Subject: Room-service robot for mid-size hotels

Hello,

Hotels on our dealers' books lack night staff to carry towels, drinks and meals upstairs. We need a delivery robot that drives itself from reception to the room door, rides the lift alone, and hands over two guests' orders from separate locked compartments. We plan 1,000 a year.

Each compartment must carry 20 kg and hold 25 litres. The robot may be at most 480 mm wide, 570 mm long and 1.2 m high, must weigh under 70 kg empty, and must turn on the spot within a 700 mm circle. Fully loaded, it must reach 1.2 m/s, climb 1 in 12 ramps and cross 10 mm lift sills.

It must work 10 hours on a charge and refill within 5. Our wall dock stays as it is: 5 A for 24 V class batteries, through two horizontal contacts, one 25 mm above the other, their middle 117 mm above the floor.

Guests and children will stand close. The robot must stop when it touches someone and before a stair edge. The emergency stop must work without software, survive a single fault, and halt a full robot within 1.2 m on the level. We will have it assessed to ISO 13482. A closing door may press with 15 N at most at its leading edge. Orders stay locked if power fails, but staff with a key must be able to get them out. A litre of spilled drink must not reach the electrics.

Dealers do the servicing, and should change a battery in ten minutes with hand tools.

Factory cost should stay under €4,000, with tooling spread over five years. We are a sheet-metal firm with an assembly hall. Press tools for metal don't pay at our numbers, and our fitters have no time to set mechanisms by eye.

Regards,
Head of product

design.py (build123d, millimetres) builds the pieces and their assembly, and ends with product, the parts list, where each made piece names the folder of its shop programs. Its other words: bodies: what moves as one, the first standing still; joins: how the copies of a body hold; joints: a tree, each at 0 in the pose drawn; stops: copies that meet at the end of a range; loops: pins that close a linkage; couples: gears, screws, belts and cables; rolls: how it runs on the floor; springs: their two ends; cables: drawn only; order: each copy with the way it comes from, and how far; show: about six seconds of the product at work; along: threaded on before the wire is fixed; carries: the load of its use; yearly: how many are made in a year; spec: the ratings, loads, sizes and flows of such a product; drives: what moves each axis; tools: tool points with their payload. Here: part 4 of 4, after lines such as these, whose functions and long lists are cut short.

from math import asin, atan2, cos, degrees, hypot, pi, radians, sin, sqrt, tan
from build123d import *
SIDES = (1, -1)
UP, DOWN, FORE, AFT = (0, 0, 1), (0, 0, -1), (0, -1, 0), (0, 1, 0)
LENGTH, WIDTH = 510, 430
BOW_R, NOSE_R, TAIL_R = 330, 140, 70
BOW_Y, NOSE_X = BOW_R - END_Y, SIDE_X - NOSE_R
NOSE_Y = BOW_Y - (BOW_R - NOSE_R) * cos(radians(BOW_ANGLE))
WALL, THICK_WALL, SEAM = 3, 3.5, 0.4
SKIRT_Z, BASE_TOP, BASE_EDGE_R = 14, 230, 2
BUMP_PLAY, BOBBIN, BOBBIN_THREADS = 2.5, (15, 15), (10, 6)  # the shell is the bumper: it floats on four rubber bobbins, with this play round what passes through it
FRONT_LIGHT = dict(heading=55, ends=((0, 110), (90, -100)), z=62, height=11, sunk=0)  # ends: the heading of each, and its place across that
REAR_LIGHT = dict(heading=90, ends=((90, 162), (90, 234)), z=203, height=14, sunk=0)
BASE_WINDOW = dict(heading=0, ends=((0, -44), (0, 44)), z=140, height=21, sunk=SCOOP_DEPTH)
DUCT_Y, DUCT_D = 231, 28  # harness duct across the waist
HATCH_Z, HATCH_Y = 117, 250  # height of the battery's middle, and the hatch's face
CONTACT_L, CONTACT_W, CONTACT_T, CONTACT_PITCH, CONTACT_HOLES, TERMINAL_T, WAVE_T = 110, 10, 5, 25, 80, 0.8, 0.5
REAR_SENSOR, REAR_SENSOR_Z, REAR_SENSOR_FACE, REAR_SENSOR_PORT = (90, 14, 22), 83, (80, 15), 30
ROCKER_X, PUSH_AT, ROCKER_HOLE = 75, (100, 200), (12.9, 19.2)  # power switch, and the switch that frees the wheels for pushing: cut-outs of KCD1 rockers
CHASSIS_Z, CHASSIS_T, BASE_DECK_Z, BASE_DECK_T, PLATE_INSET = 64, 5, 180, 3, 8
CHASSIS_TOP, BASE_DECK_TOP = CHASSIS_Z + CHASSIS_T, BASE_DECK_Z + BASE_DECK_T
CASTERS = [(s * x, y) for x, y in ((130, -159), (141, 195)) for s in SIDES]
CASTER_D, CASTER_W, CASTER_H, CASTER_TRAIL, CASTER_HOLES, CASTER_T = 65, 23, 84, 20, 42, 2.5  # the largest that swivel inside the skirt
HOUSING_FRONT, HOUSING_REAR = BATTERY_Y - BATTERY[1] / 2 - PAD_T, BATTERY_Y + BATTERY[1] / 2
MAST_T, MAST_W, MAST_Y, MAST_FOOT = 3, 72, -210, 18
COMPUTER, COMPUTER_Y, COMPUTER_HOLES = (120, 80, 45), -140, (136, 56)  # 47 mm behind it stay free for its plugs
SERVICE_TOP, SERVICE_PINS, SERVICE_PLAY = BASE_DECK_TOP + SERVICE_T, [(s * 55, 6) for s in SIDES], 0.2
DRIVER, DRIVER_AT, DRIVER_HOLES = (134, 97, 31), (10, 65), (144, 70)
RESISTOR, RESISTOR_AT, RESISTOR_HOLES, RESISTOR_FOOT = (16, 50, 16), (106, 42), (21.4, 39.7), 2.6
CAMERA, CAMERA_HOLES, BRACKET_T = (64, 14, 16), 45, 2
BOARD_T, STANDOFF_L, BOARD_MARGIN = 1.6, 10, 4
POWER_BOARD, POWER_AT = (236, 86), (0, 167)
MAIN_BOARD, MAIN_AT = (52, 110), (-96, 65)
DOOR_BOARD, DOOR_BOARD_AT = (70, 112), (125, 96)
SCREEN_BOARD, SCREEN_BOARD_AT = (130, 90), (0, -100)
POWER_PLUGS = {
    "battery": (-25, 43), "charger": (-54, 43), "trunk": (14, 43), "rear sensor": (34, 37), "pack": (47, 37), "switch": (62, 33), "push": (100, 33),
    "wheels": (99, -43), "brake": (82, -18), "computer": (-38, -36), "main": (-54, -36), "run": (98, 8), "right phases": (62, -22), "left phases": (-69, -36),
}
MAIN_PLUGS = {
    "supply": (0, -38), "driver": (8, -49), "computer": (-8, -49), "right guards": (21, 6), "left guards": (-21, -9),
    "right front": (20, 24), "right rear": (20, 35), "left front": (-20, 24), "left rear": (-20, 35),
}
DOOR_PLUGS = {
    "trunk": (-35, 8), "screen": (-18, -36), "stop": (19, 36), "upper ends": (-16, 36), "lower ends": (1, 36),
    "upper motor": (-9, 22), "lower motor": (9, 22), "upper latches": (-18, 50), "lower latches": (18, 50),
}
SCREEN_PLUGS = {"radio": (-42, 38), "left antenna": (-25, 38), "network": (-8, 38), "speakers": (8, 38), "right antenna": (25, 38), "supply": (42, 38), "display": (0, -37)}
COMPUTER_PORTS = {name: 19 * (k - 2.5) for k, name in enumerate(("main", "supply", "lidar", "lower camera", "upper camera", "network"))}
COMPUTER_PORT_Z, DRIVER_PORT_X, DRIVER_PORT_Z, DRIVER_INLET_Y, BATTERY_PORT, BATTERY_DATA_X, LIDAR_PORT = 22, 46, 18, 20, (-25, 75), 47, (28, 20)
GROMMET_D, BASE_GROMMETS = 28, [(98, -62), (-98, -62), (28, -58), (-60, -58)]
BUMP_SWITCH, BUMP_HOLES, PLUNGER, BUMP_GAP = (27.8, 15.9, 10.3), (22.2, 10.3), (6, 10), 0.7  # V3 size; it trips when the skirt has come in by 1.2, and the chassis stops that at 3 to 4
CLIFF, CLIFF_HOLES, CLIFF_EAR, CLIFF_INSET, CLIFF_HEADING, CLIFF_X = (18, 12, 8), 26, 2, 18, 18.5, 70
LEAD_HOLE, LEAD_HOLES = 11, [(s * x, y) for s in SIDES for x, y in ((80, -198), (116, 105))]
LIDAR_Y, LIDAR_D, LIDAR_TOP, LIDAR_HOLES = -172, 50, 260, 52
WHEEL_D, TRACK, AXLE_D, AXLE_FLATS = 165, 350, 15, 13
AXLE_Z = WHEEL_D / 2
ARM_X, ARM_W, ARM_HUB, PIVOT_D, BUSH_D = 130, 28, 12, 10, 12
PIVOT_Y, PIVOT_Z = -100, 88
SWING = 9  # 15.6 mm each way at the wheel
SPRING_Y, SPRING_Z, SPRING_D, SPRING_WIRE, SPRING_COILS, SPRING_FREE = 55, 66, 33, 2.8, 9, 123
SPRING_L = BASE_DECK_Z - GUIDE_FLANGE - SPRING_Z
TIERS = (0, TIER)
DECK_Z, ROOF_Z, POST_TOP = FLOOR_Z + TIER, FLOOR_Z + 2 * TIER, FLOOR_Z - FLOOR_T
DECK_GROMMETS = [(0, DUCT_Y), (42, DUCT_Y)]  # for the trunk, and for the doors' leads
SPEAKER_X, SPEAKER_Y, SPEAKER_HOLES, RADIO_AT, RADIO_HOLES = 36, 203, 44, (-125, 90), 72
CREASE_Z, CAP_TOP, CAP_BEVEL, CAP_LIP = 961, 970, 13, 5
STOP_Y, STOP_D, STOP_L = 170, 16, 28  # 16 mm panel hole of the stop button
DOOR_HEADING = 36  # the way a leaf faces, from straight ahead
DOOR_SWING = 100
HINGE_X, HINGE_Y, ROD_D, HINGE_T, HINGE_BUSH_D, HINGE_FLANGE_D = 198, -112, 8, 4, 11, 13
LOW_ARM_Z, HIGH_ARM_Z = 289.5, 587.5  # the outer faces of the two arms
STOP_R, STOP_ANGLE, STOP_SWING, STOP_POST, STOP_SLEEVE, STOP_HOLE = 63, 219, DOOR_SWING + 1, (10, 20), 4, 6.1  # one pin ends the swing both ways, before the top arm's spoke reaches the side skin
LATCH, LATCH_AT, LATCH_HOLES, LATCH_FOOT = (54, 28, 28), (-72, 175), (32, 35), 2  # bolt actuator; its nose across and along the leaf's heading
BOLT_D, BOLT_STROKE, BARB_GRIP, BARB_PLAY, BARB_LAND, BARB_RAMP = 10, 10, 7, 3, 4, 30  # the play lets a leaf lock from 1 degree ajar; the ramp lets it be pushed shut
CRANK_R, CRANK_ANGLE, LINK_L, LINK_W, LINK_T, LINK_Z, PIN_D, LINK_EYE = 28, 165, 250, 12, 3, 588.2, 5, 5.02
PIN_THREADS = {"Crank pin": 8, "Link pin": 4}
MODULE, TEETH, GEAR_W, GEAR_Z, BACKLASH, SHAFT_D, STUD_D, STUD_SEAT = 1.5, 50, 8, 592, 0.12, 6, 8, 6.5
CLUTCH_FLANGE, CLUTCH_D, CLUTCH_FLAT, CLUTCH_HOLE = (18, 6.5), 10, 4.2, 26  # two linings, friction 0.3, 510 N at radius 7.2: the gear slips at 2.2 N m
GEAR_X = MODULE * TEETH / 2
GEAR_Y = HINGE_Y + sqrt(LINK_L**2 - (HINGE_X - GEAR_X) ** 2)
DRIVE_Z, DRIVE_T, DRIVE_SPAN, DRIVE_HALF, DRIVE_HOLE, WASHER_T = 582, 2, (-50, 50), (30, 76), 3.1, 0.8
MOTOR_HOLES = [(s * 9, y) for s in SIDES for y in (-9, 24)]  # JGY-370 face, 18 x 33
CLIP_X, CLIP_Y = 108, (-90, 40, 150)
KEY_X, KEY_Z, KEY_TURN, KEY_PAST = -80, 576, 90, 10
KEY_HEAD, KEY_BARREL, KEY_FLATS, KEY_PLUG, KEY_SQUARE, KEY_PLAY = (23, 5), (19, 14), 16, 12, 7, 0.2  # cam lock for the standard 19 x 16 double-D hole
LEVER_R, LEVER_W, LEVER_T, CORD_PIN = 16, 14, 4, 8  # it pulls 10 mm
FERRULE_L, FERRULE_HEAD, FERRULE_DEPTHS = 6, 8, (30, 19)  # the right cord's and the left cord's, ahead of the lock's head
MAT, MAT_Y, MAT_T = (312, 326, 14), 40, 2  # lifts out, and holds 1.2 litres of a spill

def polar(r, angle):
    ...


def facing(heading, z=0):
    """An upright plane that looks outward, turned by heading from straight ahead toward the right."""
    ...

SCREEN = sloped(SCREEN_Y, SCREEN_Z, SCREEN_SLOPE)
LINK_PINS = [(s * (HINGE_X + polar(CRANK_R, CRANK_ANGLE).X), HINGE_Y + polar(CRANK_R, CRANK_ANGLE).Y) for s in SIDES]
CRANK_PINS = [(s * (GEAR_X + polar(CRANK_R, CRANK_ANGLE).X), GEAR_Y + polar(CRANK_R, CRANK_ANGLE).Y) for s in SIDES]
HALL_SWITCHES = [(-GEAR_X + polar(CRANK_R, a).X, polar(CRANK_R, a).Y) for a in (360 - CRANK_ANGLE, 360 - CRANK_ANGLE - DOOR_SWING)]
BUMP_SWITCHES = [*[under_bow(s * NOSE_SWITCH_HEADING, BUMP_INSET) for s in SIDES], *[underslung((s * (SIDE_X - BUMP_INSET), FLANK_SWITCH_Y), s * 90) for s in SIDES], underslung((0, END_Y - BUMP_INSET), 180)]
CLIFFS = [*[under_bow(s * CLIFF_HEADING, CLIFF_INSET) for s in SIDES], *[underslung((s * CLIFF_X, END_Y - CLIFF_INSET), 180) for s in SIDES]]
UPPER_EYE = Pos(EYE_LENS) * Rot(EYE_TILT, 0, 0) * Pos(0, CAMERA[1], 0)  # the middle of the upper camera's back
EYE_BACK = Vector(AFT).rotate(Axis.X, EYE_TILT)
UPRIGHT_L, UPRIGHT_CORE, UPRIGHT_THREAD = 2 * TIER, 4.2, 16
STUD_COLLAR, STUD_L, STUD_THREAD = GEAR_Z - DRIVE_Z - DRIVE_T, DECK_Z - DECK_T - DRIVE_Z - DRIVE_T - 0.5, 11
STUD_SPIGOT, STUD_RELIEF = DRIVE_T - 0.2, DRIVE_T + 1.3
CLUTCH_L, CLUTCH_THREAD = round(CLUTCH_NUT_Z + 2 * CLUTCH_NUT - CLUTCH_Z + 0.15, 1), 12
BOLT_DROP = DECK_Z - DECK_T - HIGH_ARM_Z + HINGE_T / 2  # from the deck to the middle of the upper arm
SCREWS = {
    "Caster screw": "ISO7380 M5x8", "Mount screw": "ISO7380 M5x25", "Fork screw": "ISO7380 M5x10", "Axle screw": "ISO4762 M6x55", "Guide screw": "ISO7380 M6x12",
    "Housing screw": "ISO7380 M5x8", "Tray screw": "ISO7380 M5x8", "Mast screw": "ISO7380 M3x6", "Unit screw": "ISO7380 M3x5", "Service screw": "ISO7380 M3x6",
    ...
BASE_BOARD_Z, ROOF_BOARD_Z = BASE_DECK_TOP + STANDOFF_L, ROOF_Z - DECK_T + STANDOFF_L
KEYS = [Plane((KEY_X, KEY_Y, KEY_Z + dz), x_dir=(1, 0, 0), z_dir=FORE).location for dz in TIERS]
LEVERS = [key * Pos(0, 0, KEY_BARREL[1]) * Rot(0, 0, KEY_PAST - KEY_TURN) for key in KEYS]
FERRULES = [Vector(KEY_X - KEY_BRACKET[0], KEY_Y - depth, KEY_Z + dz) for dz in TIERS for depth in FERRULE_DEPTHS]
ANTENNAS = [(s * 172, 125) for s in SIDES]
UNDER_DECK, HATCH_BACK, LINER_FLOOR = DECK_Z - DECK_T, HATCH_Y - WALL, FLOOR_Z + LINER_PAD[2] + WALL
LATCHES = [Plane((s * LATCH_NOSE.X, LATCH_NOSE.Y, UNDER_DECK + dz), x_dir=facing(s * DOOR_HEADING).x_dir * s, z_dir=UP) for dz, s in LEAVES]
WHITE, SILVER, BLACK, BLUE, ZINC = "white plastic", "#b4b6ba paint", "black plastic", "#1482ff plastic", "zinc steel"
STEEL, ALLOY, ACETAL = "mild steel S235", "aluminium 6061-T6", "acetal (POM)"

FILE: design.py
MADE = {
    "Base shell": ("ABS", WHITE), "Base trim": ("ABS", SILVER), "Base window": ("PC", BLACK), "Front lens": ("PC", BLUE), "Rear lens": ("PC", BLUE),
    "Battery hatch": ("ABS", WHITE), "Bottom rim": ("ABS", WHITE), "Middle rail": ("ABS", WHITE), "Right skin": ("ABS", WHITE), "Left skin": ("ABS", WHITE),
    "Side panel": ("ABS", WHITE), "Rear skin": ("ABS", WHITE), "Brow": ("ABS", WHITE), "Brow window": ("acrylic", BLACK), "Top cap": ("ABS", WHITE),
    "Screen bezel": ("ABS", SILVER), "Lower leaf": ("ABS", WHITE), "Upper right leaf": ("ABS", WHITE), "Upper left leaf": ("ABS", WHITE),
    "Lower trim": ("ABS", SILVER), "Upper right trim": ("ABS", SILVER), "Upper left trim": ("ABS", SILVER), "Liner": ("ABS", "light grey plastic"), "Drip mat": ("TPE", "grey rubber"),
    "Chassis plate": (STEEL, "dark grey paint"), "Base deck": (STEEL, "dark grey paint"), "Pivot fork": (STEEL, ZINC), "Battery housing": (STEEL, ZINC),
    "Navigation tray": (STEEL, ZINC), "Sensor mast": (STEEL, ZINC), "Brow bracket": (STEEL, ZINC), "Floor plate": (STEEL, "light grey paint"), "Deck": (STEEL, "light grey paint"),
    "Caster mount": (STEEL, ZINC), "Service tray": (STEEL, ZINC), "Leaf stile": (ALLOY, "aluminium"), "Pressure washer": ("stainless steel 304", "stainless steel"),
    "Drive bracket": (STEEL, ZINC), "Door link": (STEEL, ZINC), "Hinge arm A": (STEEL, ZINC), "Hinge arm B": (STEEL, ZINC), "Release bracket": (STEEL, ZINC), "Release lever": (STEEL, ZINC),
    "Contact bar": ("brass C260", "nickel"), "Liner pad": ("rubber EPDM", "black rubber"), "Battery pad": ("foam", "black rubber"), "Jamb seal": ("foam", "grey rubber"),
    "Post": (ALLOY, "black paint"), "Pillar": (STEEL, ZINC), "Spring guide": (ALLOY, "aluminium"), "Suspension spring": ("spring steel", "blackened steel"),
    "Swing arm": (ALLOY, "aluminium"), "Axle cap": (STEEL, ZINC), "Upright": ("aluminium 6063-T6", "aluminium"), "Hinge rod": ("stainless steel 304", "stainless steel"),
    "Hinge bush": (ACETAL, BLACK), "Clutch hub": ("stainless steel 303", "stainless steel"), "Idler stud": ("stainless steel 303", "stainless steel"),
    "Drive gear": ("steel C45", "blackened steel"), "Idler gear": ("PA6", WHITE),
    "Power board": ("FR4", "green plastic"), "Main board": ("FR4", "green plastic"), "Door board": ("FR4", "green plastic"),
}
HUB = "hub servo motor 6.5 inch 24 V 200 W, 6.5 N m rated and 16 peak, 0.8 N m/A, 0.2 ohm a phase, with Hall sensors and 4096-count encoder"
CASTER = "swivel plate castor 65 mm polyurethane 60 kg"
GEARMOTOR = "worm gear motor JGY-370 24 V 6 rpm 2 N m with encoder"
SOLENOID = "solenoid lock 24 V 7 W, 10 mm stroke, spring return, with release cord and a contact for bolt out and keeper in place"
CAM_LOCK = "cam lock 19 x 14 with disc tumblers, quarter turn between its own stops, key held when turned, keyed alike"


def unit(name, material, finish, grams, *threads):
    return {"bought": name, "material": material, "finish": finish, "grams": grams, **({"threads": list(threads)} if threads else {})}


def thread(male, d, pitch, start, end):
    return {"male": male, "d": d, "pitch": pitch, "from": start, "to": end}


BOUGHT = {
    **{name: {"bought": standard} for name, standard in SCREWS.items()},
    "Pivot nut": {"bought": "ISO7040 M8"}, "Stud nut": {"bought": "ISO7040 M6"}, "Stop nut": {"bought": "ISO7040 M6"}, "Switch nut": {"bought": "ISO4035 M5x0.5"},
    "Set screw": {"bought": "ISO4026 M4x6"}, "Standoff": {"bought": "STANDOFF M3x10"}, "Insert": {"bought": "INSERT M5x8"},
    "Magnet": {"bought": "MAGNET 6x3"}, "Panel magnet": {"bought": "MAGNET 10x10"}, "Clinch nut": {"bought": "CLINCH M3"},
    "Contact washer": {"bought": "DIN137 M3"}, "Clutch nut": {"bought": "ISO4035 M10x1"}, "Release nut": {"bought": "ISO4035 M5x0.5"},
    "Deck washer": {"bought": "ISO7089 M5"}, "Deck nut": {"bought": "ISO7040 M5"},
    "Friction washer": unit("friction washer 10.2 x 18 x 1", "phenolic laminate", "brown plastic", 0.3),
    "Disc spring": unit("disc spring DIN 2093 C 20", "spring steel", "blackened steel", 0.9),
    "Skin washer": unit("large washer DIN 9021 M3", "steel", ZINC, 0.4),
    "Mount spacer": unit("spacer 5.3 x 10 x 15", "steel", ZINC, 6.6),
    "Contact sleeve": unit("brass spacer 3.2 x 5 x 3", "brass", "nickel", 0.3),
    "Service pin": unit("shoulder screw 5 x 3.2, M4 x 4", "steel", "steel", 2, thread(True, 4, 0.7, (0, 0, 0), (0, 0, -4))),
    "Cord ferrule": unit("ferrule of a Bowden cord, M5 x 0.5", "brass", "nickel", 4, thread(True, 5, 0.5, (0, 0, 0), (0, 0, -FERRULE_L))),
    "Key lock": unit(CAM_LOCK, "zinc", "chrome", 20, thread(True, KEY_BARREL[0], 1, (0, 0, 0), (0, 0, KEY_BARREL[1] - 1))),
    "Key plug": unit(CAM_LOCK, "zinc", "chrome", 14, thread(False, 4, 0.7, (0, 0, KEY_BARREL[1] + LEVER_T - 0.3), (0, 0, KEY_BARREL[1] + LEVER_T - 9))),
    "Key lock nut": unit("panel nut M19 x 1", "steel", ZINC, 3, thread(False, KEY_BARREL[0], 1, (0, 0, 0), (0, 0, 3))),
    "Lever washer": unit("large washer DIN 9021 M4", "steel", ZINC, 0.8),
    "Cord pin": unit("shoulder screw 5 x 8, M4 x 4", "steel", "steel", 3, thread(True, 4, 0.7, (0, 0, 0), (0, 0, -LEVER_T))),
    "Shell bobbin": unit(
        "rubber bobbin mount 15 x 15, M4 stud and nut, 7 N/mm in shear and 40 in compression", "rubber", "black rubber", 7,
        thread(True, 4, 0.7, (0, 0, 0), (0, 0, -BOBBIN_THREADS[0])), thread(False, 4, 0.7, (0, 0, BOBBIN[1]), (0, 0, BOBBIN[1] - BOBBIN_THREADS[1])),
    ),
    "Bumper switch": unit("sealed micro switch V3, normally closed, 30 V 0.1 A, telescopic plunger with 0.5 mm to trip and 4 of overtravel", "PBT-GF30", BLACK, 9),
    "Cliff sensor": unit("infrared time-of-flight floor sensor 12 V 0.15 W, open collector, switching at 90 mm", "ABS", BLACK, 4),
    "Lead grommet": unit("rubber grommet 8 x 11", "rubber", "black rubber", 1),
    "Stop post": unit("round spacer 10 x 20, M6 through", "steel", ZINC, 8, thread(False, 6, 1, (0, 0, 0), (0, 0, STOP_POST[1]))),
    "Stop sleeve": unit("spacer 6.2 x 10 x 4", "steel", ZINC, 1.5),
    "Hinge spacer": unit("nylon spacer 8.2 x 13 x 4", "PA6", WHITE, 0.4),
    "Latch case": unit(SOLENOID, "steel", ZINC, 125), "Latch bolt": unit(SOLENOID, "steel", "steel", 18),
    "Ring terminal": unit("crimp ring terminal M3", "copper", "tin", 0.7),
    "Cable clip": unit("adhesive cable clip 3 mm", "PA6", BLACK, 0.4),
    **dict.fromkeys(("Power switch", "Push switch"), unit("snap-in rocker switch 19 x 13, 30 V 6 A", "PA6", BLACK, 4)),
    "Hub stator": unit(HUB, "steel", "copper", 1880), "Hub bearing": unit(HUB, "steel", "steel", 30),
    "Hub rotor": unit(HUB, "aluminium", "black paint", 1030), "Hub tyre": unit(HUB, "rubber", "black rubber", 440),
    "Caster plate": unit(CASTER, "steel", ZINC, 110), "Caster fork": unit(CASTER, "steel", ZINC, 75), "Caster wheel": unit(CASTER, "TPU", "grey rubber", 90),
    "Door motor": unit(GEARMOTOR, "steel", "steel", 170, *[thread(False, 3, 0.5, (x, y, 0), (x, y, -6)) for x, y in MOTOR_HOLES]),
    "Motor shaft": unit(GEARMOTOR, "steel", "steel", 10),
    "Pivot bolt": unit("shoulder screw ISO 7379 10 x 40, M8", "steel", "blackened steel", 39, thread(True, 8, 1.25, (0, 0, 0), (0, 0, -13))),
    "Pivot bush": unit("flanged polymer plain bush 10 x 12 x 11", "PA6", "dark grey plastic", 1),
    **{name: unit(f"shoulder screw 5 x 4, M4 x {length}", "steel", "steel", 2, thread(True, 4, 0.7, (0, 0, 0), (0, 0, -length))) for name, length in PIN_THREADS.items()},
    "Buffer": unit("rubber buffer 25 x 6 with M5 stud", "rubber", "black rubber", 9, thread(True, 5, 0.8, (0, 0, 0), (0, 0, -6))),
    "Grommet": unit("rubber grommet 22 x 28", "rubber", "black rubber", 3),
    "Slot nut": unit("slot nut M5 for slot 6, with spring ball", "steel", ZINC, 2.5, thread(False, 5, 0.8, (0, 0, -0.5), (0, 0, -5))),
    "Rod pin": unit("spring pin ISO 8752 3 x 12", "spring steel", "blackened steel", 0.4),
    "Battery": unit("LiFePO4 battery pack 25.6 V 25 Ah with protection board, thermistor, 40 A fuse and a charge gauge on CAN", "ABS", "#2b4d8c plastic", 6100),
    "Navigation computer": unit("fanless navigation computer 12 V 10 W with CAN, Ethernet and USB", "aluminium", "dark grey paint", 600),
    "Wheel driver": unit("two-channel hub servo driver 24 V 2 x 15 A, 30 A peak, with CAN and two quick-stop inputs", "aluminium", "black paint", 430),
    "Brake resistor": unit("aluminium-housed resistor 2.2 ohm 50 W", "aluminium", "#c9a227 paint", 35),
    "Rear sensor": unit("docking sensor 12 V 0.5 W with CAN: two ultrasonic heads and two infrared beacon receivers", "ABS", BLACK, 35),
    "Lidar": unit("scanning lidar sensor 270 degrees 25 m 12 V 2 W", "PC", BLACK, 190),
    "Depth camera": unit("depth camera USB 5 V 2 W", "aluminium", BLACK, 55, *[thread(False, 3, 0.5, (s * CAMERA_HOLES / 2, 0, 0), (s * CAMERA_HOLES / 2, -6, 0)) for s in SIDES]),
    "Touchscreen": unit("touchscreen display 10.1 inch 12 V 4 W with cover glass", "glass", "#08080a paint", 400),
    "Screen computer": unit("Android computer module 12 V 8 W with Wi-Fi, 4G and amplifier", "FR4", "green plastic", 110),
    "Lift radio": unit("LoRa radio module 868 MHz 5 V 1 W", "ABS", BLACK, 60),
    "Speaker": unit("boxed speaker 4 ohm 3 W", "ABS", BLACK, 35),
    "Antenna": unit("adhesive antenna for Wi-Fi and 4G", "PET", BLACK, 2),
    "Front LED strip": unit("blue LED strip 12 V 1.5 W", "PET", BLUE, 6), "Rear LED strip": unit("blue LED strip 12 V 0.8 W", "PET", BLUE, 4),
    "End switch": unit("Hall switch M5 x 0.5, 5 to 24 V", "brass", "nickel", 4, thread(True, 5, 0.5, (0, 0, 0), (0, 0, -18))),
    "Stop button": unit("emergency stop switch 16 mm, latching, three normally closed contacts with positive opening, 24 V 3 A", "PC", "#c81e1e plastic", 22, thread(True, STOP_D, 1, (0, 0, 0), (0, 0, -14))),
    "Stop button nut": unit("panel nut M16 x 1", "brass", "nickel", 2, thread(False, STOP_D, 1, (0, 0, 0), (0, 0, 3))),
}


def copies(piece, first, last=None):
    return [f"{piece}-{n}" for n in range(first, (last or first) + 1)]


def some(piece, group, size):
    """One group of a piece's copies, counted from 0."""
    return copies(piece, group * size + 1, group * size + size)


def put(names, way=None, travel=20):
    return {"put": [names] if isinstance(names, str) else names, **({"from": way, "travel": travel} if way else {})}


def both_sides(names, travel):
    """Two steps: the first half of the copies from the right, the rest from the left."""
    return [put(names[: len(names) // 2], (1, 0, 0), travel), put(names[len(names) // 2 :], (-1, 0, 0), travel)]


SIDE_NAMES, TIER_NAMES = ("right", "left"), ("lower", "upper")
BOLTS = [f"{tier} {side} bolt" for tier in TIER_NAMES for side in SIDE_NAMES]
LEAF_PIECES = [("Lower leaf-1", "Lower trim-1"), ("Lower leaf-2", "Lower trim-2"), ("Upper right leaf-1", "Upper right trim-1"), ("Upper left leaf-1", "Upper left trim-1")]
bodies, joints, joins, stops, springs, loops, couples, drives, groups = {"frame": ["Chassis plate-1"]}, [], [], [], [], [], [], [], {}
running_gear = [put([*copies("Mount spacer", 1, 12), *copies("Buffer", 1, 2)], UP), put(copies("Caster mount", 1, 4), UP), put(copies("Mount screw", 1, 12), UP, 30)]
running_gear += [
    put(copies("Lead grommet", 1, 4), UP), put([*copies("Bumper switch", 1, 5), *copies("Cliff sensor", 1, 4), *copies("Cable clip", 13, 16)], DOWN),
    put([*copies("Bumper screw", 1, 10), *copies("Cliff screw", 1, 8)], DOWN, 30),
]
joins += [[name, "Chassis plate-1", "glue"] for name in copies("Cable clip", 13, 16)]

for k, (s, side) in enumerate(zip(SIDES, SIDE_NAMES)):
    n, arm, wheel = k + 1, f"{side} swing arm", f"{side} wheel"
    hub = [f"Hub stator-{n}", *some("Hub bearing", k, 2), f"Hub rotor-{n}", f"Hub tyre-{n}"]
    bodies[arm] = [f"Swing arm-{n}", f"Axle cap-{n}", f"Buffer-{n + 2}", *some("Pivot bush", k, 2), *some("Axle screw", k, 2), *hub[:3]]  # the bearings' outer rings turn with the rotor
    bodies[wheel] = hub[3:]
    joints += [
        {"name": arm, "type": "hinge", "on": "frame", "moves": arm, "at": (s * ARM_X, PIVOT_Y, PIVOT_Z), "axis": (1, 0, 0), "range": [-SWING, SWING]},
        {"name": wheel, "type": "hinge", "on": arm, "moves": wheel, "at": (s * TRACK / 2, 0, AXLE_Z), "axis": (1, 0, 0)},
    ]
    stops += [{"joint": arm, "at": -SWING, "between": [f"Axle cap-{n}", f"Buffer-{n}"]}, {"joint": arm, "at": SWING, "between": [f"Buffer-{n + 2}", f"Spring guide-{n}"]}]
    springs.append({"copy": f"Suspension spring-{n}", "from": [arm, (s * ARM_X, SPRING_Y, SPRING_Z)], "to": ["frame", (s * ARM_X, SPRING_Y, SPRING_Z + SPRING_L)]})
    joins += [[bush, f"Swing arm-{n}", "press"] for bush in some("Pivot bush", k, 2)]
    drives.append({"joint": wheel, "by": [hub[0], hub[3]], "rated": 6.5, "peak": 16, "speed": 1044, "brake": False})
    groups[arm] = [
        put(f"Swing arm-{n}"), put(f"Pivot bush-{2 * k + 1}", (1, 0, 0)), put(f"Pivot bush-{2 * k + 2}", (-1, 0, 0)), put(f"Buffer-{n + 2}", UP),
        put(f"Pivot fork-{n}", DOWN, 60), put(f"Pivot bolt-{n}", (1, 0, 0), 60), put(f"Pivot nut-{n}", (-1, 0, 0)),
    ]
    running_gear += [put(f"@{arm}", UP, 60), put(some("Fork screw", k, 3), DOWN), put(hub, (s, 0, 0), 110), put(f"Axle cap-{n}", UP), put(some("Axle screw", k, 2), DOWN, 70)]

for n, (x, y) in enumerate(CASTERS, 1):
    bodies[f"caster {n}"], bodies[f"caster wheel {n}"] = [f"Caster fork-{n}"], [f"Caster wheel-{n}"]
    joints += [
        {"name": f"caster {n}", "type": "hinge", "on": "frame", "moves": f"caster {n}", "at": (x, y, CASTER_H - 7), "axis": UP},
        {"name": f"caster wheel {n}", "type": "hinge", "on": f"caster {n}", "moves": f"caster wheel {n}", "at": (x, y + CASTER_TRAIL, CASTER_D / 2), "axis": (1, 0, 0)},
    ]
    running_gear += [put([f"Caster plate-{n}", f"Caster fork-{n}", f"Caster wheel-{n}"], DOWN, 40), put(some("Caster screw", n - 1, 4), DOWN, 90)]

for t, (dz, tier) in enumerate(zip(TIERS, TIER_NAMES)):
    n, cranks = t + 1, (f"{tier} doors", f"{tier} idler")
    clutch = [f"Friction washer-{2 * n - 1}", f"Drive gear-{n}", f"Friction washer-{2 * n}", f"Pressure washer-{n}", *some("Disc spring", t, 2), *some("Clutch nut", t, 2)]
    bolts = BOLTS[2 * t : 2 * n]
    bodies[cranks[0]] = [f"Motor shaft-{n}", f"Clutch hub-{n}", f"Set screw-{n}", *clutch, f"Crank pin-{2 * t + 1}"]  # a forced leaf makes the gear slip on the hub
    bodies[cranks[1]] = [f"Idler gear-{n}", f"Magnet-{n}", f"Crank pin-{2 * t + 2}"]
    joints += [
        {"name": cranks[0], "type": "hinge", "on": "frame", "moves": cranks[0], "at": (GEAR_X, GEAR_Y, GEAR_Z + dz), "axis": UP, "range": [0, DOOR_SWING], "after": dict.fromkeys(bolts, BOLT_STROKE)},
        {"name": cranks[1], "type": "hinge", "on": "frame", "moves": cranks[1], "at": (-GEAR_X, GEAR_Y, GEAR_Z + dz), "axis": UP},
    ]
    couples.append({"follows": cranks[1], "drive": cranks[0], "ratio": -1, "between": [f"Idler gear-{n}", f"Drive gear-{n}"]})
    drives.append({"joint": cranks[0], "by": [f"Door motor-{n}", f"Motor shaft-{n}"], "rated": 2, "peak": 2.2, "speed": 36, "brake": True})
    joins.append([f"Magnet-{n}", f"Idler gear-{n}", "glue"])
    for k, (s, side) in enumerate(zip(SIDES, SIDE_NAMES)):
        m, leaf, link_body = 2 * t + k + 1, f"{tier} {side} leaf", f"{tier} {side} link"
        (shell, trim), (low, high) = LEAF_PIECES[m - 1], (f"Hinge arm A-{m}", f"Hinge arm B-{m}")[::s]
        inward, bushes, latch = -facing(s * DOOR_HEADING).z_dir, some("Hinge bush", m - 1, 2), LATCHES[m - 1]
        bodies[leaf] = [shell, trim, low, high, *bushes, f"Hinge spacer-{m}", f"Link pin-{m}", *some("Leaf screw", m - 1, 6), f"Leaf stile-{m}", *some("Stile screw", m - 1, 4)]
        bodies[link_body], bodies[bolts[k]] = [f"Door link-{m}"], [f"Latch bolt-{m}"]
        joints += [
            {"name": leaf, "type": "hinge", "on": "frame", "moves": leaf, "at": (s * HINGE_X, HINGE_Y, LOW_ARM_Z + dz), "axis": (0, 0, s)},
            {"name": link_body, "type": "hinge", "on": cranks[k], "moves": link_body, "at": (*CRANK_PINS[k], LINK_Z + LINK_T / 2 + dz), "axis": UP},
            {"name": bolts[k], "type": "slide", "on": "frame", "moves": bolts[k], "at": latch.from_local_coords((0, 0, -BOLT_DROP)), "axis": latch.x_dir, "range": [0, BOLT_STROKE]},
        ]
        drives.append({"joint": bolts[k], "by": [f"Latch case-{m}", f"Latch bolt-{m}"], "rated": 5, "peak": 8, "speed": 200, "brake": False})
        stops.append({"joint": cranks[0], "at": 0, "between": [high, f"Stop post-{m}"]})
        loops.append({"between": [link_body, leaf], "at": (*LINK_PINS[k], LINK_Z + LINK_T / 2 + dz), "axis": UP})
        joins += [[trim, shell, "glue"], [bushes[0], low, "press"], [bushes[1], high, "press"]]
        groups[leaf] = [
            put(shell), put(trim, -inward), put([low, high], inward, 30), put(some("Leaf screw", m - 1, 6), inward), put(bushes[0], DOWN), put(bushes[1], UP),
            put(f"Leaf stile-{m}", inward, 90), put(some("Stile screw", 2 * m - 2, 2), DOWN), put(some("Stile screw", 2 * m - 1, 2), UP),
        ]
    groups[f"{tier} crank"] = [put(f"Clutch hub-{n}"), *[put(name, UP, 30) for name in clutch], put(f"Door link-{2 * t + 1}", DOWN), put(f"Crank pin-{2 * t + 1}", DOWN)]
    groups[f"{tier} idler crank"] = [put(f"Idler gear-{n}"), put(f"Magnet-{n}", DOWN), put(f"Door link-{2 * t + 2}", DOWN), put(f"Crank pin-{2 * t + 2}", DOWN)]
    groups[f"{tier} drive"] = [
        put(f"Drive bracket-{n}"), put([f"Door motor-{n}", f"Motor shaft-{n}"], DOWN, 30), put(some("Motor screw", t, 4), UP, 30),
        put(f"Idler stud-{n}", UP, 30), put(f"Stud nut-{n}", DOWN), put(some("End switch", t, 2), DOWN), put(some("Switch nut", t, 2), DOWN),
        put(f"@{tier} crank", UP, 30), put(f"Set screw-{n}", (1, 0, 0), 60), put(f"@{tier} idler crank", UP, 30),
    ]
    release = f"{tier} release"
    bodies[release] = [f"{piece}-{n}" for piece in ("Key plug", "Release lever", "Lever washer", "Lever screw", "Cord pin")]
    joints.append({"name": release, "type": "hinge", "on": "frame", "moves": release, "at": KEYS[t].position, "axis": FORE, "range": [0, KEY_TURN], "holds_by": [f"Key plug-{n}", f"Key lock-{n}"]})
    groups[release] = [
        put(f"Release bracket-{n}"), put([f"Key lock-{n}", f"Key plug-{n}"], AFT, 30), put(f"Key lock nut-{n}", FORE, 60),
        put(some("Cord ferrule", t, 2), (-1, 0, 0)), put(some("Release nut", t, 2), (1, 0, 0), 10), *[put(name, FORE, 50) for name in bodies[release][1:]],
    ]
    groups[f"{tier} deck"] = [
        put(f"Deck-{n}"), put(f"@{tier} drive", DOWN, 40), put(some("Drive screw", t, 4), DOWN, 30),
        put([*some("Stop sleeve", n, 2), *some("Grommet", t + 2, 2)], UP), put([*some("Stop post", t, 2), *some("Cable clip", t, 6)], DOWN), put(some("Stop screw", n, 2), UP),
        put(f"@{release}", DOWN, 40), put(some("Release screw", t, 2), DOWN, 50),
    ]
    joins += [[name, f"Deck-{n}", "glue"] for name in some("Cable clip", t, 6)]

groups["lower deck"] += [put("Middle rail-1", DOWN), put(copies("Rail screw", 1, 3), DOWN), put(some("Liner pad", 1, 3), UP)]
groups["upper deck"] += [put(copies("Standoff", 11, 18), DOWN)]
groups["battery housing"] = [put("Battery housing-1"), put("Battery pad-1", DOWN, 100), put("Battery pad-2", AFT, 260), put(copies("Clinch nut", 1, 4), FORE)]
groups["navigation"] = [
    put("Sensor mast-1"), put("Depth camera-1", FORE), put(copies("Camera screw", 1, 2), AFT), put("Lidar-1", UP), put(copies("Lidar screw", 1, 4), UP, 80),
    put("Navigation tray-1", DOWN), put(copies("Mast screw", 1, 2), UP), put("Navigation computer-1", AFT, 140), put(copies("Unit screw", 1, 4), UP, 60),
]
groups["base deck"] = [
    put("Base deck-1"), put([*copies("Grommet", 1, 4), *copies("Service pin", 1, 2), *copies("Shell bobbin", 1, 4)], UP), put(copies("Spring guide", 1, 2), DOWN), put(copies("Guide screw", 1, 2), UP),
]
groups["service tray"] = [
    put("Service tray-1"), put(copies("Standoff", 1, 10), DOWN), put(["Power board-1", "Main board-1", "Wheel driver-1", "Brake resistor-1"], UP),
    put([*copies("Board screw", 1, 10), *copies("Unit screw", 5, 10)], UP, 40),
]
groups["base shell"] = [put("Base shell-1"), put("Base trim-1", FORE, 140), put("Base window-1", FORE)]
for piece, light in (("Front", FRONT_LIGHT), ("Rear", REAR_LIGHT)):
    for n, s in enumerate(SIDES, 1):
        outward = facing(s * light["heading"]).z_dir
        groups["base shell"] += [put(f"{piece} lens-{n}", outward), put(f"{piece} LED strip-{n}", -outward)]
        joins += [[f"{piece} lens-{n}", "Base shell-1", "glue"], [f"{piece} LED strip-{n}", "Base shell-1", "glue"]]
groups["hatch"] = [
    put("Battery hatch-1"), put(["Contact bar-1", "Contact bar-2", "Power switch-1", "Push switch-1"], AFT, 25),
    put([*copies("Contact sleeve", 1, 4), "Rear sensor-1"], FORE, 40), put(copies("Ring terminal", 1, 2), FORE, 40), put(copies("Contact washer", 1, 4), FORE, 40), put(copies("Contact screw", 1, 4), FORE, 40),
]
for k, (s, side) in enumerate(zip(SIDES, SIDE_NAMES)):  # the side panels pull off the skins' screws
    magnets, heads = some("Panel magnet", k, 4), some("Slot screw", k, 2) + some("Slot screw", k + 2, 2)
    groups[f"{side} panel"] = [put(f"Side panel-{k + 1}"), put(magnets, (-s, 0, 0))]
    joins += [join for magnet_copy, head_copy in zip(magnets, heads) for join in ([magnet_copy, f"Side panel-{k + 1}", "glue"], [magnet_copy, head_copy, "magnet"])]
groups["cabinet floor"] = [
    put("Floor plate-1"), put([*copies("Upright", 1, 4), *copies("Stop sleeve", 1, 2)], UP), put(copies("Stop screw", 1, 2), UP),
    put([*copies("Upright screw", 1, 4), *copies("Stop nut", 1, 2)], DOWN), put("Bottom rim-1", DOWN), put(copies("Rim screw", 1, 6), UP), put(some("Liner pad", 0, 3), UP),
]
groups["brow"] = [
    put("Brow bracket-1"), put("Depth camera-2", -EYE_BACK), put(copies("Camera screw", 3, 4), EYE_BACK), put("Brow-1", FORE, 60), put(copies("Brow screw", 1, 4), AFT), put("Brow window-1", FORE),
]
groups["cap"] = [
    put("Top cap-1"), put([*copies("Insert", 1, 4), *copies("Antenna", 1, 2)], DOWN, 50), put("Stop button-1", UP, 40), put("Stop button nut-1", DOWN, 50),
    put("Screen bezel-1", UP), put("Touchscreen-1", SCREEN.z_dir),
]
joins += [
    *[[name, "Base shell-1", "glue"] for name in ("Base trim-1", "Base window-1")],
    *[[name, "Battery housing-1", "glue"] for name in copies("Battery pad", 1, 2)], *[[name, "Battery housing-1", "press"] for name in copies("Clinch nut", 1, 4)],
    *[[name, "Service tray-1", "press"] for name in copies("Standoff", 1, 10)], *[[name, "Deck-2", "press"] for name in copies("Standoff", 11, 18)],
    *[[name, f"Hinge rod-{k + 1}", "press"] for k in (0, 1) for name in some("Rod pin", k, 2)], *[[f"Drip mat-{n}", f"Liner-{n}", "rests"] for n in (1, 2)],
    *[[name, "Floor plate-1", "glue"] for name in some("Liner pad", 0, 3)], *[[name, "Deck-1", "glue"] for name in some("Liner pad", 1, 3)],
    *[[name, "Top cap-1", "press"] for name in copies("Insert", 1, 4)],  # knurled, and melted in
    *[[name, "Top cap-1", "glue"] for name in ("Screen bezel-1", "Antenna-1", "Antenna-2")],
    ["Touchscreen-1", "Screen bezel-1", "glue"], ["Brow window-1", "Brow-1", "glue"], ["Rear sensor-1", "Battery hatch-1", "glue"],
    *[[name, "Battery hatch-1", "snap"] for name in ("Power switch-1", "Push switch-1")],
    *[[name, f"Liner-{t + 1}", "glue"] for t in (0, 1) for name in some("Jamb seal", t, 2)],
]

order = [
    *[{"group": name, "steps": steps} for name, steps in groups.items()],
    put("Chassis plate-1"), *running_gear,
    put("@battery housing", UP), put(copies("Housing screw", 1, 4), UP, 110),
    put([*copies("Pillar", 1, 4), *copies("Suspension spring", 1, 2)], UP), put("@base deck", UP, 60), put(copies("Post", 1, 4), UP), put(copies("Pillar bolt", 1, 4), DOWN, 140),
    put("@base shell", UP, 280), put(copies("Shell screw", 1, 4), UP, 60), put("@navigation", DOWN, 270), put(copies("Tray screw", 1, 4), DOWN, 70),
    put("@service tray", AFT, 270), put(copies("Service screw", 1, 2), AFT, 50), put("Battery-1", AFT, 300), put("@hatch", AFT, 50), put(copies("Hatch screw", 1, 4), AFT, 50),
    put("@cabinet floor", UP, 70), put(copies("Post screw", 1, 4), UP),
]
for t, tier in enumerate(TIER_NAMES):
    order += [put(some("Slot nut", t, 4), UP, UPRIGHT_L), put(f"@{tier} deck", UP, 400), *both_sides(some("Deck bolt", t, 4), 40)]
    order += [*both_sides(some("Deck washer", t, 4)[::-1], 15), *both_sides(some("Deck nut", t, 4)[::-1], 15)]
for t, tier in enumerate(TIER_NAMES):
    order += [put(f"Liner-{t + 1}", FORE, 480), put(some("Liner screw", t, 2), FORE), put(f"Drip mat-{t + 1}", FORE, 480), *both_sides(some("Jamb seal", t, 2), 20)]
    for k, (s, side) in enumerate(zip(SIDES, SIDE_NAMES)):
        m = 2 * t + k + 1
        order += [
            put([f"Latch case-{m}", f"Latch bolt-{m}"], DOWN, 40), put(some("Latch screw", m - 1, 4), DOWN, 40),
            {**put(f"@{tier} {side} leaf", facing(s * DOOR_HEADING).z_dir, 160), "aside": {f"Latch bolt-{m}": LATCHES[m - 1].x_dir * BOLT_STROKE}},
            put(f"Hinge spacer-{m}", (s, 0, 0), 30), put(f"Link pin-{m}", UP, 30),
        ]
order += [
    put(copies("Hinge rod", 1, 2), UP, 660), *both_sides(copies("Rod pin", 1, 4), 30),
    put("@brow", UP), put(copies("Unit screw", 11, 12), UP, 40),
    put(["Door board-1", "Screen computer-1", "Speaker-1", "Speaker-2", "Lift radio-1"], UP, 40), put([*copies("Board screw", 11, 18), *copies("Head screw", 1, 6)], UP, 40),
    put("@cap", UP, 60), *[{"put": [f"Cap screw-{n}" for n in (k + 1, k + 3)], "path": [(0, 0, -60), (s * 40, 0, 0)]} for k, s in enumerate(SIDES)],
    *both_sides(["Right skin-1", "Left skin-1"], 60), *both_sides(some("Slot screw", 0, 4), 30), *both_sides(some("Slot screw", 1, 4), 30), *both_sides([f"@{side} panel" for side in SIDE_NAMES], 20),
    put("Rear skin-1", AFT, 60), put([*copies("Cover screw", 1, 2), *copies("Skin washer", 1, 4)], AFT, 50), put(copies("Skin screw", 1, 4), AFT, 50),
]

BEND, CORD_BEND, RED, DARK, GREY = 3.5, 8, "red rubber", "black rubber", "grey rubber"  # radii of bends, in cable diameters
TRAY_Z, LAMP_Z, GUARD_Z, LOFT_Z = BASE_TOP - 10, BASE_TOP - 17, BASE_DECK_Z - 30, ROOF_Z + 37  # levels at which the looms run

RISER_Y, LOOP_Y = BASE_GROMMETS[2][1], -155  # leads from the front loop forward first, so that either tray can be drawn before it is unplugged
XT60, XT30, PLUG_Z, PLUG_IN = 3.6, 2.5, BASE_BOARD_Z + BOARD_T + 4, 8  # power plugs: half pitches, height, depth of their contacts


def lead(d, finish, *corners, on="frame", carried=0, bend=BEND):
    """A cable in straight runs with round bends. Its first points, 'carried' of them, ride on the body 'on'."""
    points = [Vector(p) for p in corners]
    ways = [(b - a).normalized() for a, b in zip(points, points[1:])]
    through = [(points[0], ways[0])]
    for corner, before, after in zip(points[1:], ways, ways[1:]):
        r, half = bend * d, radians(before.get_angle(after) / 2)
        middle = corner + (after - before).normalized() * r * (1 / cos(half) - 1)
        through += [(corner - before * r * tan(half), before), (middle, (before + after).normalized()), (corner + after * r * tan(half), after)]
    through.append((points[-1], ways[-1]))
    return {"d": d, "finish": finish, "through": [[on if k < carried else "frame", [round(v, 2) for v in at], [round(v, 3) for v in way]] for k, (at, way) in enumerate(through)]}


def plugs(board, at):
    return {name: (at[0] + x, at[1] + y) for name, (x, y) in board.items()}


def drop(at, level, z, dx=0):
    """The last two corners of a cable that comes down into an upright socket."""
    return (at[0] + dx, at[1], level), (at[0] + dx, at[1], z)


def from_computer(port, x, z):
    """The first corners of a cable that leaves the computer and rises to (x, z)."""
    port_x, port_z = COMPUTER_PORTS[port], CHASSIS_Z + COMPUTER_PORT_Z
    return (port_x, COMPUTER_Y + COMPUTER[1] / 2 + 1, port_z), (port_x, RISER_Y, port_z), (x, RISER_Y, z)


def loop(x0, x1, z, y=LOOP_Y):
    """The two corners of a service loop."""
    return (x0, y, z), (x1, y, z)


def from_lock(start, x):
    """The first corners of a lead or cord that leaves the back of a lock and turns aft at x."""
    return start, (x, start.Y + abs(x - start.X) * tan(radians(DOOR_HEADING)), start.Z)


power, main, door, head = plugs(POWER_PLUGS, POWER_AT), plugs(MAIN_PLUGS, MAIN_AT), plugs(DOOR_PLUGS, DOOR_BOARD_AT), plugs(SCREEN_PLUGS, SCREEN_BOARD_AT)
base_pad, roof_pad, driver_z, driver_y = BASE_BOARD_Z + BOARD_T, ROOF_BOARD_Z + BOARD_T, SERVICE_TOP + DRIVER_PORT_Z, DRIVER_AT[1] - DRIVER[1] / 2 - 1
lidar_z, battery_z = BASE_DECK_TOP + LIDAR_PORT[1], CHASSIS_TOP + BATTERY_PORT[1]
tags = [(RESISTOR_AT[0], RESISTOR_AT[1] + s * (RESISTOR[1] / 2 + 7), SERVICE_TOP + RESISTOR[2] / 2) for s in SIDES]

# Rails, all from the power board:
#   25.6 V battery, 25 A: the pack's own protection and 40 A fuse; charged at 5 A from the contact bars through F4 and two diodes
#   25.6 V drives, 20 A peak: F1, then relays K1 and K2 in series; each coil is fed through the power switch and a contact of its own in the stop button
#   25.6 V cabinet, 3.1 A: F2, power switch and F3; the door bridges and the bolts take it through the stop button, and the door board makes 12 V, 1.1 A for the screen
#   12 V base, 2.6 A: F2, power switch and converter U4; each board makes its own 3.3 V
#   Whenever the drive rail is gone (stop, power switch, pack), K4 and K5 short the windings: the loaded robot stops within 0.9 m, and creeps at 0.1 m/s on 1 in 12.
#   There is no friction brake, so that a stranded robot can be pushed home: the push switch lifts K4 and K5, and the controller won't drive while it is on.
#   The controller reads both stop lines, and the rail after K1 and after K2. It takes a reset only if both lines opened and both rails fell; then K3 precharges the driver.
#   A bumper switch that opens, or a cliff sensor that loses the floor, makes the main board stop the driver; backing and turning on the spot are held to 0.2 m/s.
# Loads and their cables:
#   hub motors, 2 x 20 A phase peak, with Hall sensors and encoders: wheel driver, 6 mm cable through each hollow axle; 3 x 1 mm2 from each motor's plug to K4 and K5
#   wheel driver: 2 x 4 mm2 from the drive rail; CAN from the main board; both stop lines, 3 mm three-core lead. Brake resistor, 13 A at most: 2 x 2.5 mm2 from K2
#   battery gauge (charge, current, temperature) and rear sensor: CAN from the power board, which also reads the battery and dock rails and the push switch
#   five bumper switches and four cliff sensors: an input each on the main board, 2 mm leads; a broken lead reads as a hit or a drop
#   door motors, limited to 0.64 A, with encoders: the two 3.6 A bridges of the door board, 4 mm six-core cable each; a rise in their current reverses the leaves
#   locks, 0.3 A each for the second in which the leaves part or meet: one switch a tier on the door board, 3 mm four-core lead each; without power they lock, and
#     the key draws them by their cords. Their contacts lie in series, and alone say that a compartment is shut
#   end switches: inputs of the door board, 2.5 mm three-core lead each, in a five-way plug that fits no lock's socket; they slow the leaves near both ends
#   stop button: four-core lead to the door board; one contact feeds the doors, and one each the coils of K1 and K2 through its own core of the trunk
#   trunk, 7 mm: cabinet rail, ground, CAN and the two stop lines, through the waist duct and up behind the liners; in no plug does a stop line lie beside a live pin
#   lidar and both depth cameras: power and data from the navigation computer; Ethernet from there to the screen computer
#   LED strips: four switches of the main board; touchscreen, speakers, antennas and lift radio: screen computer
cables = [
    lead(4.5, DARK, *from_computer("supply", -55, 150), (-55, RISER_Y, TRAY_Z), *loop(-77, -40, TRAY_Z), *drop(power["computer"], TRAY_Z, base_pad)),
    lead(3.5, GREY, *from_computer("main", -65, 150), (-65, RISER_Y, TRAY_Z), *loop(-82, -110, TRAY_Z), *drop(main["computer"], TRAY_Z, base_pad)),
    lead(4.5, DARK, *drop(main["supply"], TRAY_Z, base_pad)[::-1], *drop(power["main"], TRAY_Z, base_pad)),
    lead(3.5, GREY, *drop(main["driver"], LAMP_Z, base_pad)[::-1], (-70, -12, LAMP_Z), (-20, -12, LAMP_Z), (DRIVER_AT[0], -12, driver_z), (DRIVER_AT[0], driver_y, driver_z)),
    lead(3, RED, tags[0], (113, 100, PLUG_Z), (113, power["brake"][1], LAMP_Z), *drop(power["brake"], LAMP_Z, base_pad, XT30)),
    lead(3, DARK, tags[1], (tags[1][0], -8, tags[1][2]), (tags[1][0], -8, TRAY_Z), (tags[1][0], 100, TRAY_Z), *drop(power["brake"], TRAY_Z, base_pad, -XT30)),
    lead(3, RED, *[(x, DRIVER_AT[1] - DRIVER_INLET_Y, driver_z) for x in (DRIVER_AT[0] + DRIVER[0] / 2 + 1, 93)], (93, 72, TRAY_Z - 3), *drop(power["run"], TRAY_Z - 3, base_pad)),
    lead(3, GREY, *[(BATTERY_DATA_X, y, battery_z) for y in (HOUSING_REAR + 1, 234)], (BATTERY_DATA_X, 234, LAMP_Z), *drop(power["pack"], LAMP_Z, base_pad)),
    lead(3, GREY, *[(REAR_SENSOR_PORT, HATCH_BACK - 4, z) for z in (REAR_SENSOR_Z + REAR_SENSOR[2] / 2 + 1, LAMP_Z)], *drop(power["rear sensor"], LAMP_Z, base_pad)),
    lead(4.5, DARK, *from_computer("lidar", COMPUTER_PORTS["lidar"], 150), (0, -120, 150), (0, -120, lidar_z), (0, LIDAR_Y + LIDAR_PORT[0] + 1, lidar_z)),
    lead(4, DARK, *from_computer("lower camera", 12, 140), (12, -120, 140), (0, -170, 140), (0, MAST_Y + 1, BASE_WINDOW["z"])),
    lead(4, DARK, *from_computer("upper camera", 23, TRAY_Z), *loop(23, -8, TRAY_Z, -105), (-6, DUCT_Y, TRAY_Z), (-6, DUCT_Y, LOFT_Z), (-32, 195, LOFT_Z), (-32, -160, LOFT_Z), (0, -190, LOFT_Z - 3), *[UPPER_EYE.position + EYE_BACK * k for k in (10, 1)]),
    lead(5, "blue rubber", *from_computer("network", 33, 150), (33, RISER_Y, TRAY_Z), *loop(33, 76, TRAY_Z, -105), (6, 150, TRAY_Z), (0, DUCT_Y - 6, TRAY_Z - 8), (0, DUCT_Y - 6, LOFT_Z), (-20, 180, LOFT_Z), *drop(head["network"], LOFT_Z, roof_pad + 1)),
    lead(7, DARK, (*power["trunk"], PLUG_Z), (5, DUCT_Y + 4, PLUG_Z), (5, DUCT_Y + 4, LOFT_Z), (22, 190, LOFT_Z), (22, door["trunk"][1], roof_pad + 4), (*door["trunk"], roof_pad + 4)),
    lead(3, RED, (0, STOP_Y, CAP_TOP - STOP_L), (0, STOP_Y, 928), (80, 165, 928), (115, 162, 948), (165, 162, 948), (165, door["stop"][1], 948), *drop(door["stop"], 948, roof_pad)),
    lead(4, DARK, *drop(door["screen"], 952, roof_pad)[::-1], *drop(head["supply"], 952, roof_pad + 1)),
    lead(3, GREY, (RADIO_AT[0] + 21, RADIO_AT[1], ROOF_Z + 10), (-80, RADIO_AT[1], ROOF_Z + 10), (-50, 0, 950), *drop(head["radio"], 950, roof_pad + 1)),
    lead(4, GREY, *[SCREEN.from_local_coords((0, 30, z)) for z in (-8, -50)], *drop(head["display"], CAP_TOP, roof_pad + 1)),
]
for k, (s, side) in enumerate(zip(SIDES, SIDE_NAMES)):
    pole, (gx, gy) = (RED, DARK)[k], BASE_GROMMETS[k]
    x, (wx, wy), motor_x, lamp_x, port_x = BATTERY_PORT[0] + s * XT60, power["wheels"], gx + s, gx + s * 7.5, DRIVER_AT[0] + s * DRIVER_PORT_X
    inlet_y, charger_x, bar_z = DRIVER_AT[1] + DRIVER_INLET_Y - s * XT60, power["charger"][0] + s * XT30, HATCH_Z + s * CONTACT_PITCH / 2
    lane_x, rocker_z, rocker_y = -77 + s * 4, HATCH_Z + s * 3.5, 223 + s * 2
    front_strip = Vector(NOSE_X, NOSE_Y) + polar(NOSE_R - 5.3, FRONT_LIGHT["heading"] - 90)
    front_way = [(*at, LAMP_Z) for at in ([(88, 119), (-66, 119)] if s > 0 else [(-88, -30), (-116, -5)])]
    rear_way = [(*at, LAMP_Z) for at in [(s * 170, 60), (s * 132, 60), *([(132, 122), (-62, 122)] if s > 0 else [(-132, 100)])]]
    cables += [
        lead(4.5, pole, (x, HOUSING_REAR + 1, battery_z), (x, 239, battery_z), (x, 239, PLUG_Z), (x, power["battery"][1] - PLUG_IN, PLUG_Z)),
        lead(4.5, pole, (wx + s * XT60, wy + PLUG_IN, PLUG_Z), (wx + s * XT60, inlet_y, driver_z), (DRIVER_AT[0] + DRIVER[0] / 2 + 1, inlet_y, driver_z)),
        lead(3, (DARK, RED)[k], (-CONTACT_HOLES / 2 - 9, HATCH_BACK - 2.2, bar_z), (lane_x, HATCH_BACK - 2.2, bar_z), (lane_x, 240, 165 - s * 2), (charger_x, 236 + s * 2, PLUG_Z), (charger_x, power["charger"][1] - PLUG_IN, PLUG_Z)),
        lead(2, RED, (ROCKER_X, HATCH_Y - 17, rocker_z), (ROCKER_X, rocker_y, rocker_z), (ROCKER_X, rocker_y, LAMP_Z), *drop(power["switch"], LAMP_Z, base_pad, -s * 2)),
        lead(2, RED, *[(PUSH_AT[0], y, PUSH_AT[1] + s * 3.5) for y in (HATCH_Y - 17, rocker_y)], (PUSH_AT[0], rocker_y, TRAY_Z), *drop(power["push"], TRAY_Z, base_pad, -s * 2)),
        lead(4.5, DARK, *[(port_x + s * 4, y, driver_z) for y in (driver_y, -30)], (port_x + s * 33, -30, TRAY_Z + 1), (port_x + s * 28, 30, TRAY_Z + 1), *drop(power[f"{side} phases"], TRAY_Z + 1, base_pad)),
        lead(6, DARK, (s * (TRACK / 2 - 13), 0, AXLE_Z), (s * 90, 0, AXLE_Z), (s * 90, 0, 130), (motor_x, gy, 130), (motor_x, gy, driver_z), *loop(motor_x, port_x, driver_z, -150), (port_x, driver_y, driver_z), on=f"{side} swing arm", carried=4),
        lead(2, GREY, (s * front_strip.X, front_strip.Y, FRONT_LIGHT["z"] + 6.5), (s * (front_strip.X - 1), front_strip.Y, 105), (s * 150, -140, 125), (lamp_x, gy, 160), (lamp_x, gy, LAMP_Z), *loop(lamp_x, s * 88, LAMP_Z), *front_way, *drop(main[f"{side} front"], LAMP_Z, base_pad)),
        lead(2, GREY, (s * 208.3, 161, REAR_LIGHT["z"]), (s * 208, 140, REAR_LIGHT["z"]), *rear_way, *drop(main[f"{side} rear"], LAMP_Z, base_pad)),
        lead(2.5, GREY, (s * SPEAKER_X, SPEAKER_Y - 11, ROOF_Z + 16), (s * SPEAKER_X, 168, ROOF_Z + 16), (s * 4, 138, ROOF_Z + 16), (8 + s * 2.5, 60, 950), *drop(head["speakers"], 950, roof_pad + 1, s * 2.5)),
        lead(1.2, DARK, (ANTENNAS[k][0], ANTENNAS[k][1] - 35, CAP_TOP - WALL - 0.7), (ANTENNAS[k][0], 65, LOFT_Z + 4), *drop(head[f"{side} antenna"], LOFT_Z + 4, roof_pad + 1)),
    ]
    (fx, fy), (rx, ry), under = *LEAD_HOLES[2 * k : 2 * k + 2], CHASSIS_Z - 3.5
    nose, flank, tail = (place.from_local_coords((0, -BUMP_SWITCH[1] / 2 - 1, BUMP_SWITCH[2] / 2)) for place in (*BUMP_SWITCHES[k:4:2], BUMP_SWITCHES[4]))
    ahead, astern = (place.from_local_coords((0, -CLIFF[1] / 2 - 1, CLIFF[2] / 2)) for place in CLIFFS[k::2])
    guards = [  # each lead's way under the chassis, and where it comes up
        ([nose, nose - BUMP_SWITCHES[k].y_dir * 16], (fx - s * 1.5, fy)), ([ahead, ahead - CLIFFS[k].y_dir * 8], (fx + s * 1.5, fy)),
        ([flank, flank - (s * 30, 0, 0)], (rx + s * 2, ry)), ([astern, (s * CLIFF_X, ry + 10, under)], (rx - s * 1, ry - 1.5)),
        *[([tail, tail - (0, 10, 0), (CLIFF_X - 8, tail.Y - 10, under), (CLIFF_X - 8, ry + 1.5, under)], (rx - 1, ry + 1.5))] * (s > 0),
    ]
    for n, (way, (x, y)) in enumerate(guards):
        lane, (px, py) = 2.1 * (n - 2), main[f"{side} guards"]
        riser = [(x, y, CHASSIS_Z - 8), (x, y, GUARD_Z), *[(gx - s * 7.5, gy + lane, z) for z in (GUARD_Z, LAMP_Z - 4)]]
        cables.append(lead(2, GREY, *way, *riser, *loop(gx - s * 7.5, s * 70, LAMP_Z - 4), (px, -20, LAMP_Z - 4), *drop((px, py + lane), LAMP_Z - 4, base_pad)))
for t, (dz, tier) in enumerate(zip(TIERS, TIER_NAMES)):
    (gx, gy), z, hang = DECK_GROMMETS[1], DRIVE_Z - 13 + dz, UNDER_DECK - 3.5 + dz
    runs = [(4, DARK, -7, "motor", 0, [(GEAR_X, GEAR_Y + 73, z), (GEAR_X, 172, z), (gx - 7, 200, z)])]  # diameter, finish, lane in the grommet, plug, place in it, corners
    for k, (hx, hy) in enumerate(HALL_SWITCHES):
        lane, low = 3.5 * k - 2.6, z - 8
        runs.append((2.5, GREY, lane, "ends", 3 * k - 1.5, [(hx, GEAR_Y + hy, GEAR_Z - 20 + dz), (hx, GEAR_Y + hy, low), (hx, 180 - 8 * k, low), (gx + lane, 204 - 8 * k, low)]))
    for k, s in enumerate(SIDES):
        lane, start = 7.9 - 3.5 * k, LATCHES[2 * t + k].from_local_coords((LATCH[0], 0, -3.5))
        runs.append((3, RED, lane, "latches", 1.5 * s, [*from_lock(start, s * CLIP_X), (s * CLIP_X, 185, hang), (gx + lane, 192, hang - 12)]))
        end, eye = FERRULES[2 * t + k], (LEVERS[t] * Pos(LEVER_R, 0, LEVER_T + CORD_PIN - 1 - 2 * k)).position
        cord, bow = from_lock(start + facing(s * DOOR_HEADING).z_dir * 6, s * (CLIP_X + 6)), end.X - 34 - 5 * k
        way = [(CLIP_X + 6, 168, hang - 4), (bow, 168, hang - 10)] if s > 0 else [(-CLIP_X - 6, 70, hang), (bow, 150, end.Z)]
        cables += [
            lead(3, DARK, *cord, *way, (bow, end.Y, end.Z), end - (2, 0, 0), bend=CORD_BEND),
            lead(1, "steel", eye, end + (FERRULE_L + 2, 0, 0), end, on=f"{tier} release", carried=1),
        ]
    for d, finish, lane, plug, dy, corners in runs:
        x, y, level, (px, py) = gx + lane, gy + 3.2 - 6.4 * t, LOFT_Z + 1 - 6 * t, door[f"{tier} {plug}"]
        cables.append(lead(d, finish, *corners, (x, y, corners[-1][2]), (x, y, level), (x, py + dy, level), *drop((px, py + dy), level, roof_pad)))

product = {
    "name": "Hotel delivery robot with two compartments",
    "yearly": 1000,
    "pieces": {**{name: {"folder": name.lower().replace(" ", "_"), "material": material, "finish": finish} for name, (material, finish) in MADE.items()}, **BOUGHT},
    "bodies": bodies,
    "joins": joins,
    "joints": joints,
    "stops": stops,
    "loops": loops,
    "couples": couples,
    "springs": springs,
    "drives": drives,
    "rolls": {"along": FORE, "wheels": [["right wheel", "Hub tyre-1"], ["left wheel", "Hub tyre-2"], *[[f"caster wheel {n}", f"Caster wheel-{n}"] for n in range(1, 5)]]},
    "tools": [{"on": f"Liner-{n}", "at": (0, 20, LINER_FLOOR + MAT_T + dz), "payload_kg": 20} for n, dz in enumerate(TIERS, 1)],
    "carries": [{"on": [liner_copy], "newtons": 200} for liner_copy in copies("Liner", 1, 2)],
    "cables": cables,
    "order": order,
    "show": [
        {"light": True, "move": {"roll": 600}, "seconds": 1.3},
        {"move": dict.fromkeys(BOLTS, BOLT_STROKE), "seconds": 0.2},
        {"move": {"upper doors": DOOR_SWING}, "seconds": 1.2},
        {"move": {"lower doors": DOOR_SWING}, "seconds": 1.2},
        {"move": {"upper doors": 0, "lower doors": 0}, "seconds": 1.2},
        {"move": dict.fromkeys(BOLTS, 0), "seconds": 0.2},
        {"move": {"roll": 0}, "seconds": 1.1},
    ],
    "spec": {
        "size": [WIDTH, LENGTH, 1060], "grams": 63000, "volts": 25.6, "watts": 48, "run_hours": 10,
        "work": [{"drive": f"{tier} doors", "by": "motor", "out": f"{tier} left leaf", "travel": DOOR_SWING, "newtons": 1000, "rated": 2000} for tier in TIER_NAMES],
    },
}
product["pieces"]["Idler stud"]["threads"] = [thread(True, 6, 1, (0, 0, -STUD_RELIEF), (0, 0, -STUD_THREAD))]
product["pieces"]["Clutch hub"]["threads"] = [thread(True, CLUTCH_D, 1, (0, 0, CLUTCH_L - CLUTCH_THREAD), (0, 0, CLUTCH_L))]
product["pieces"]["Drive bracket"]["threads"] = [thread(False, 5, 0.5, (x, y, 0), (x, y, DRIVE_T)) for x, y in HALL_SWITCHES]
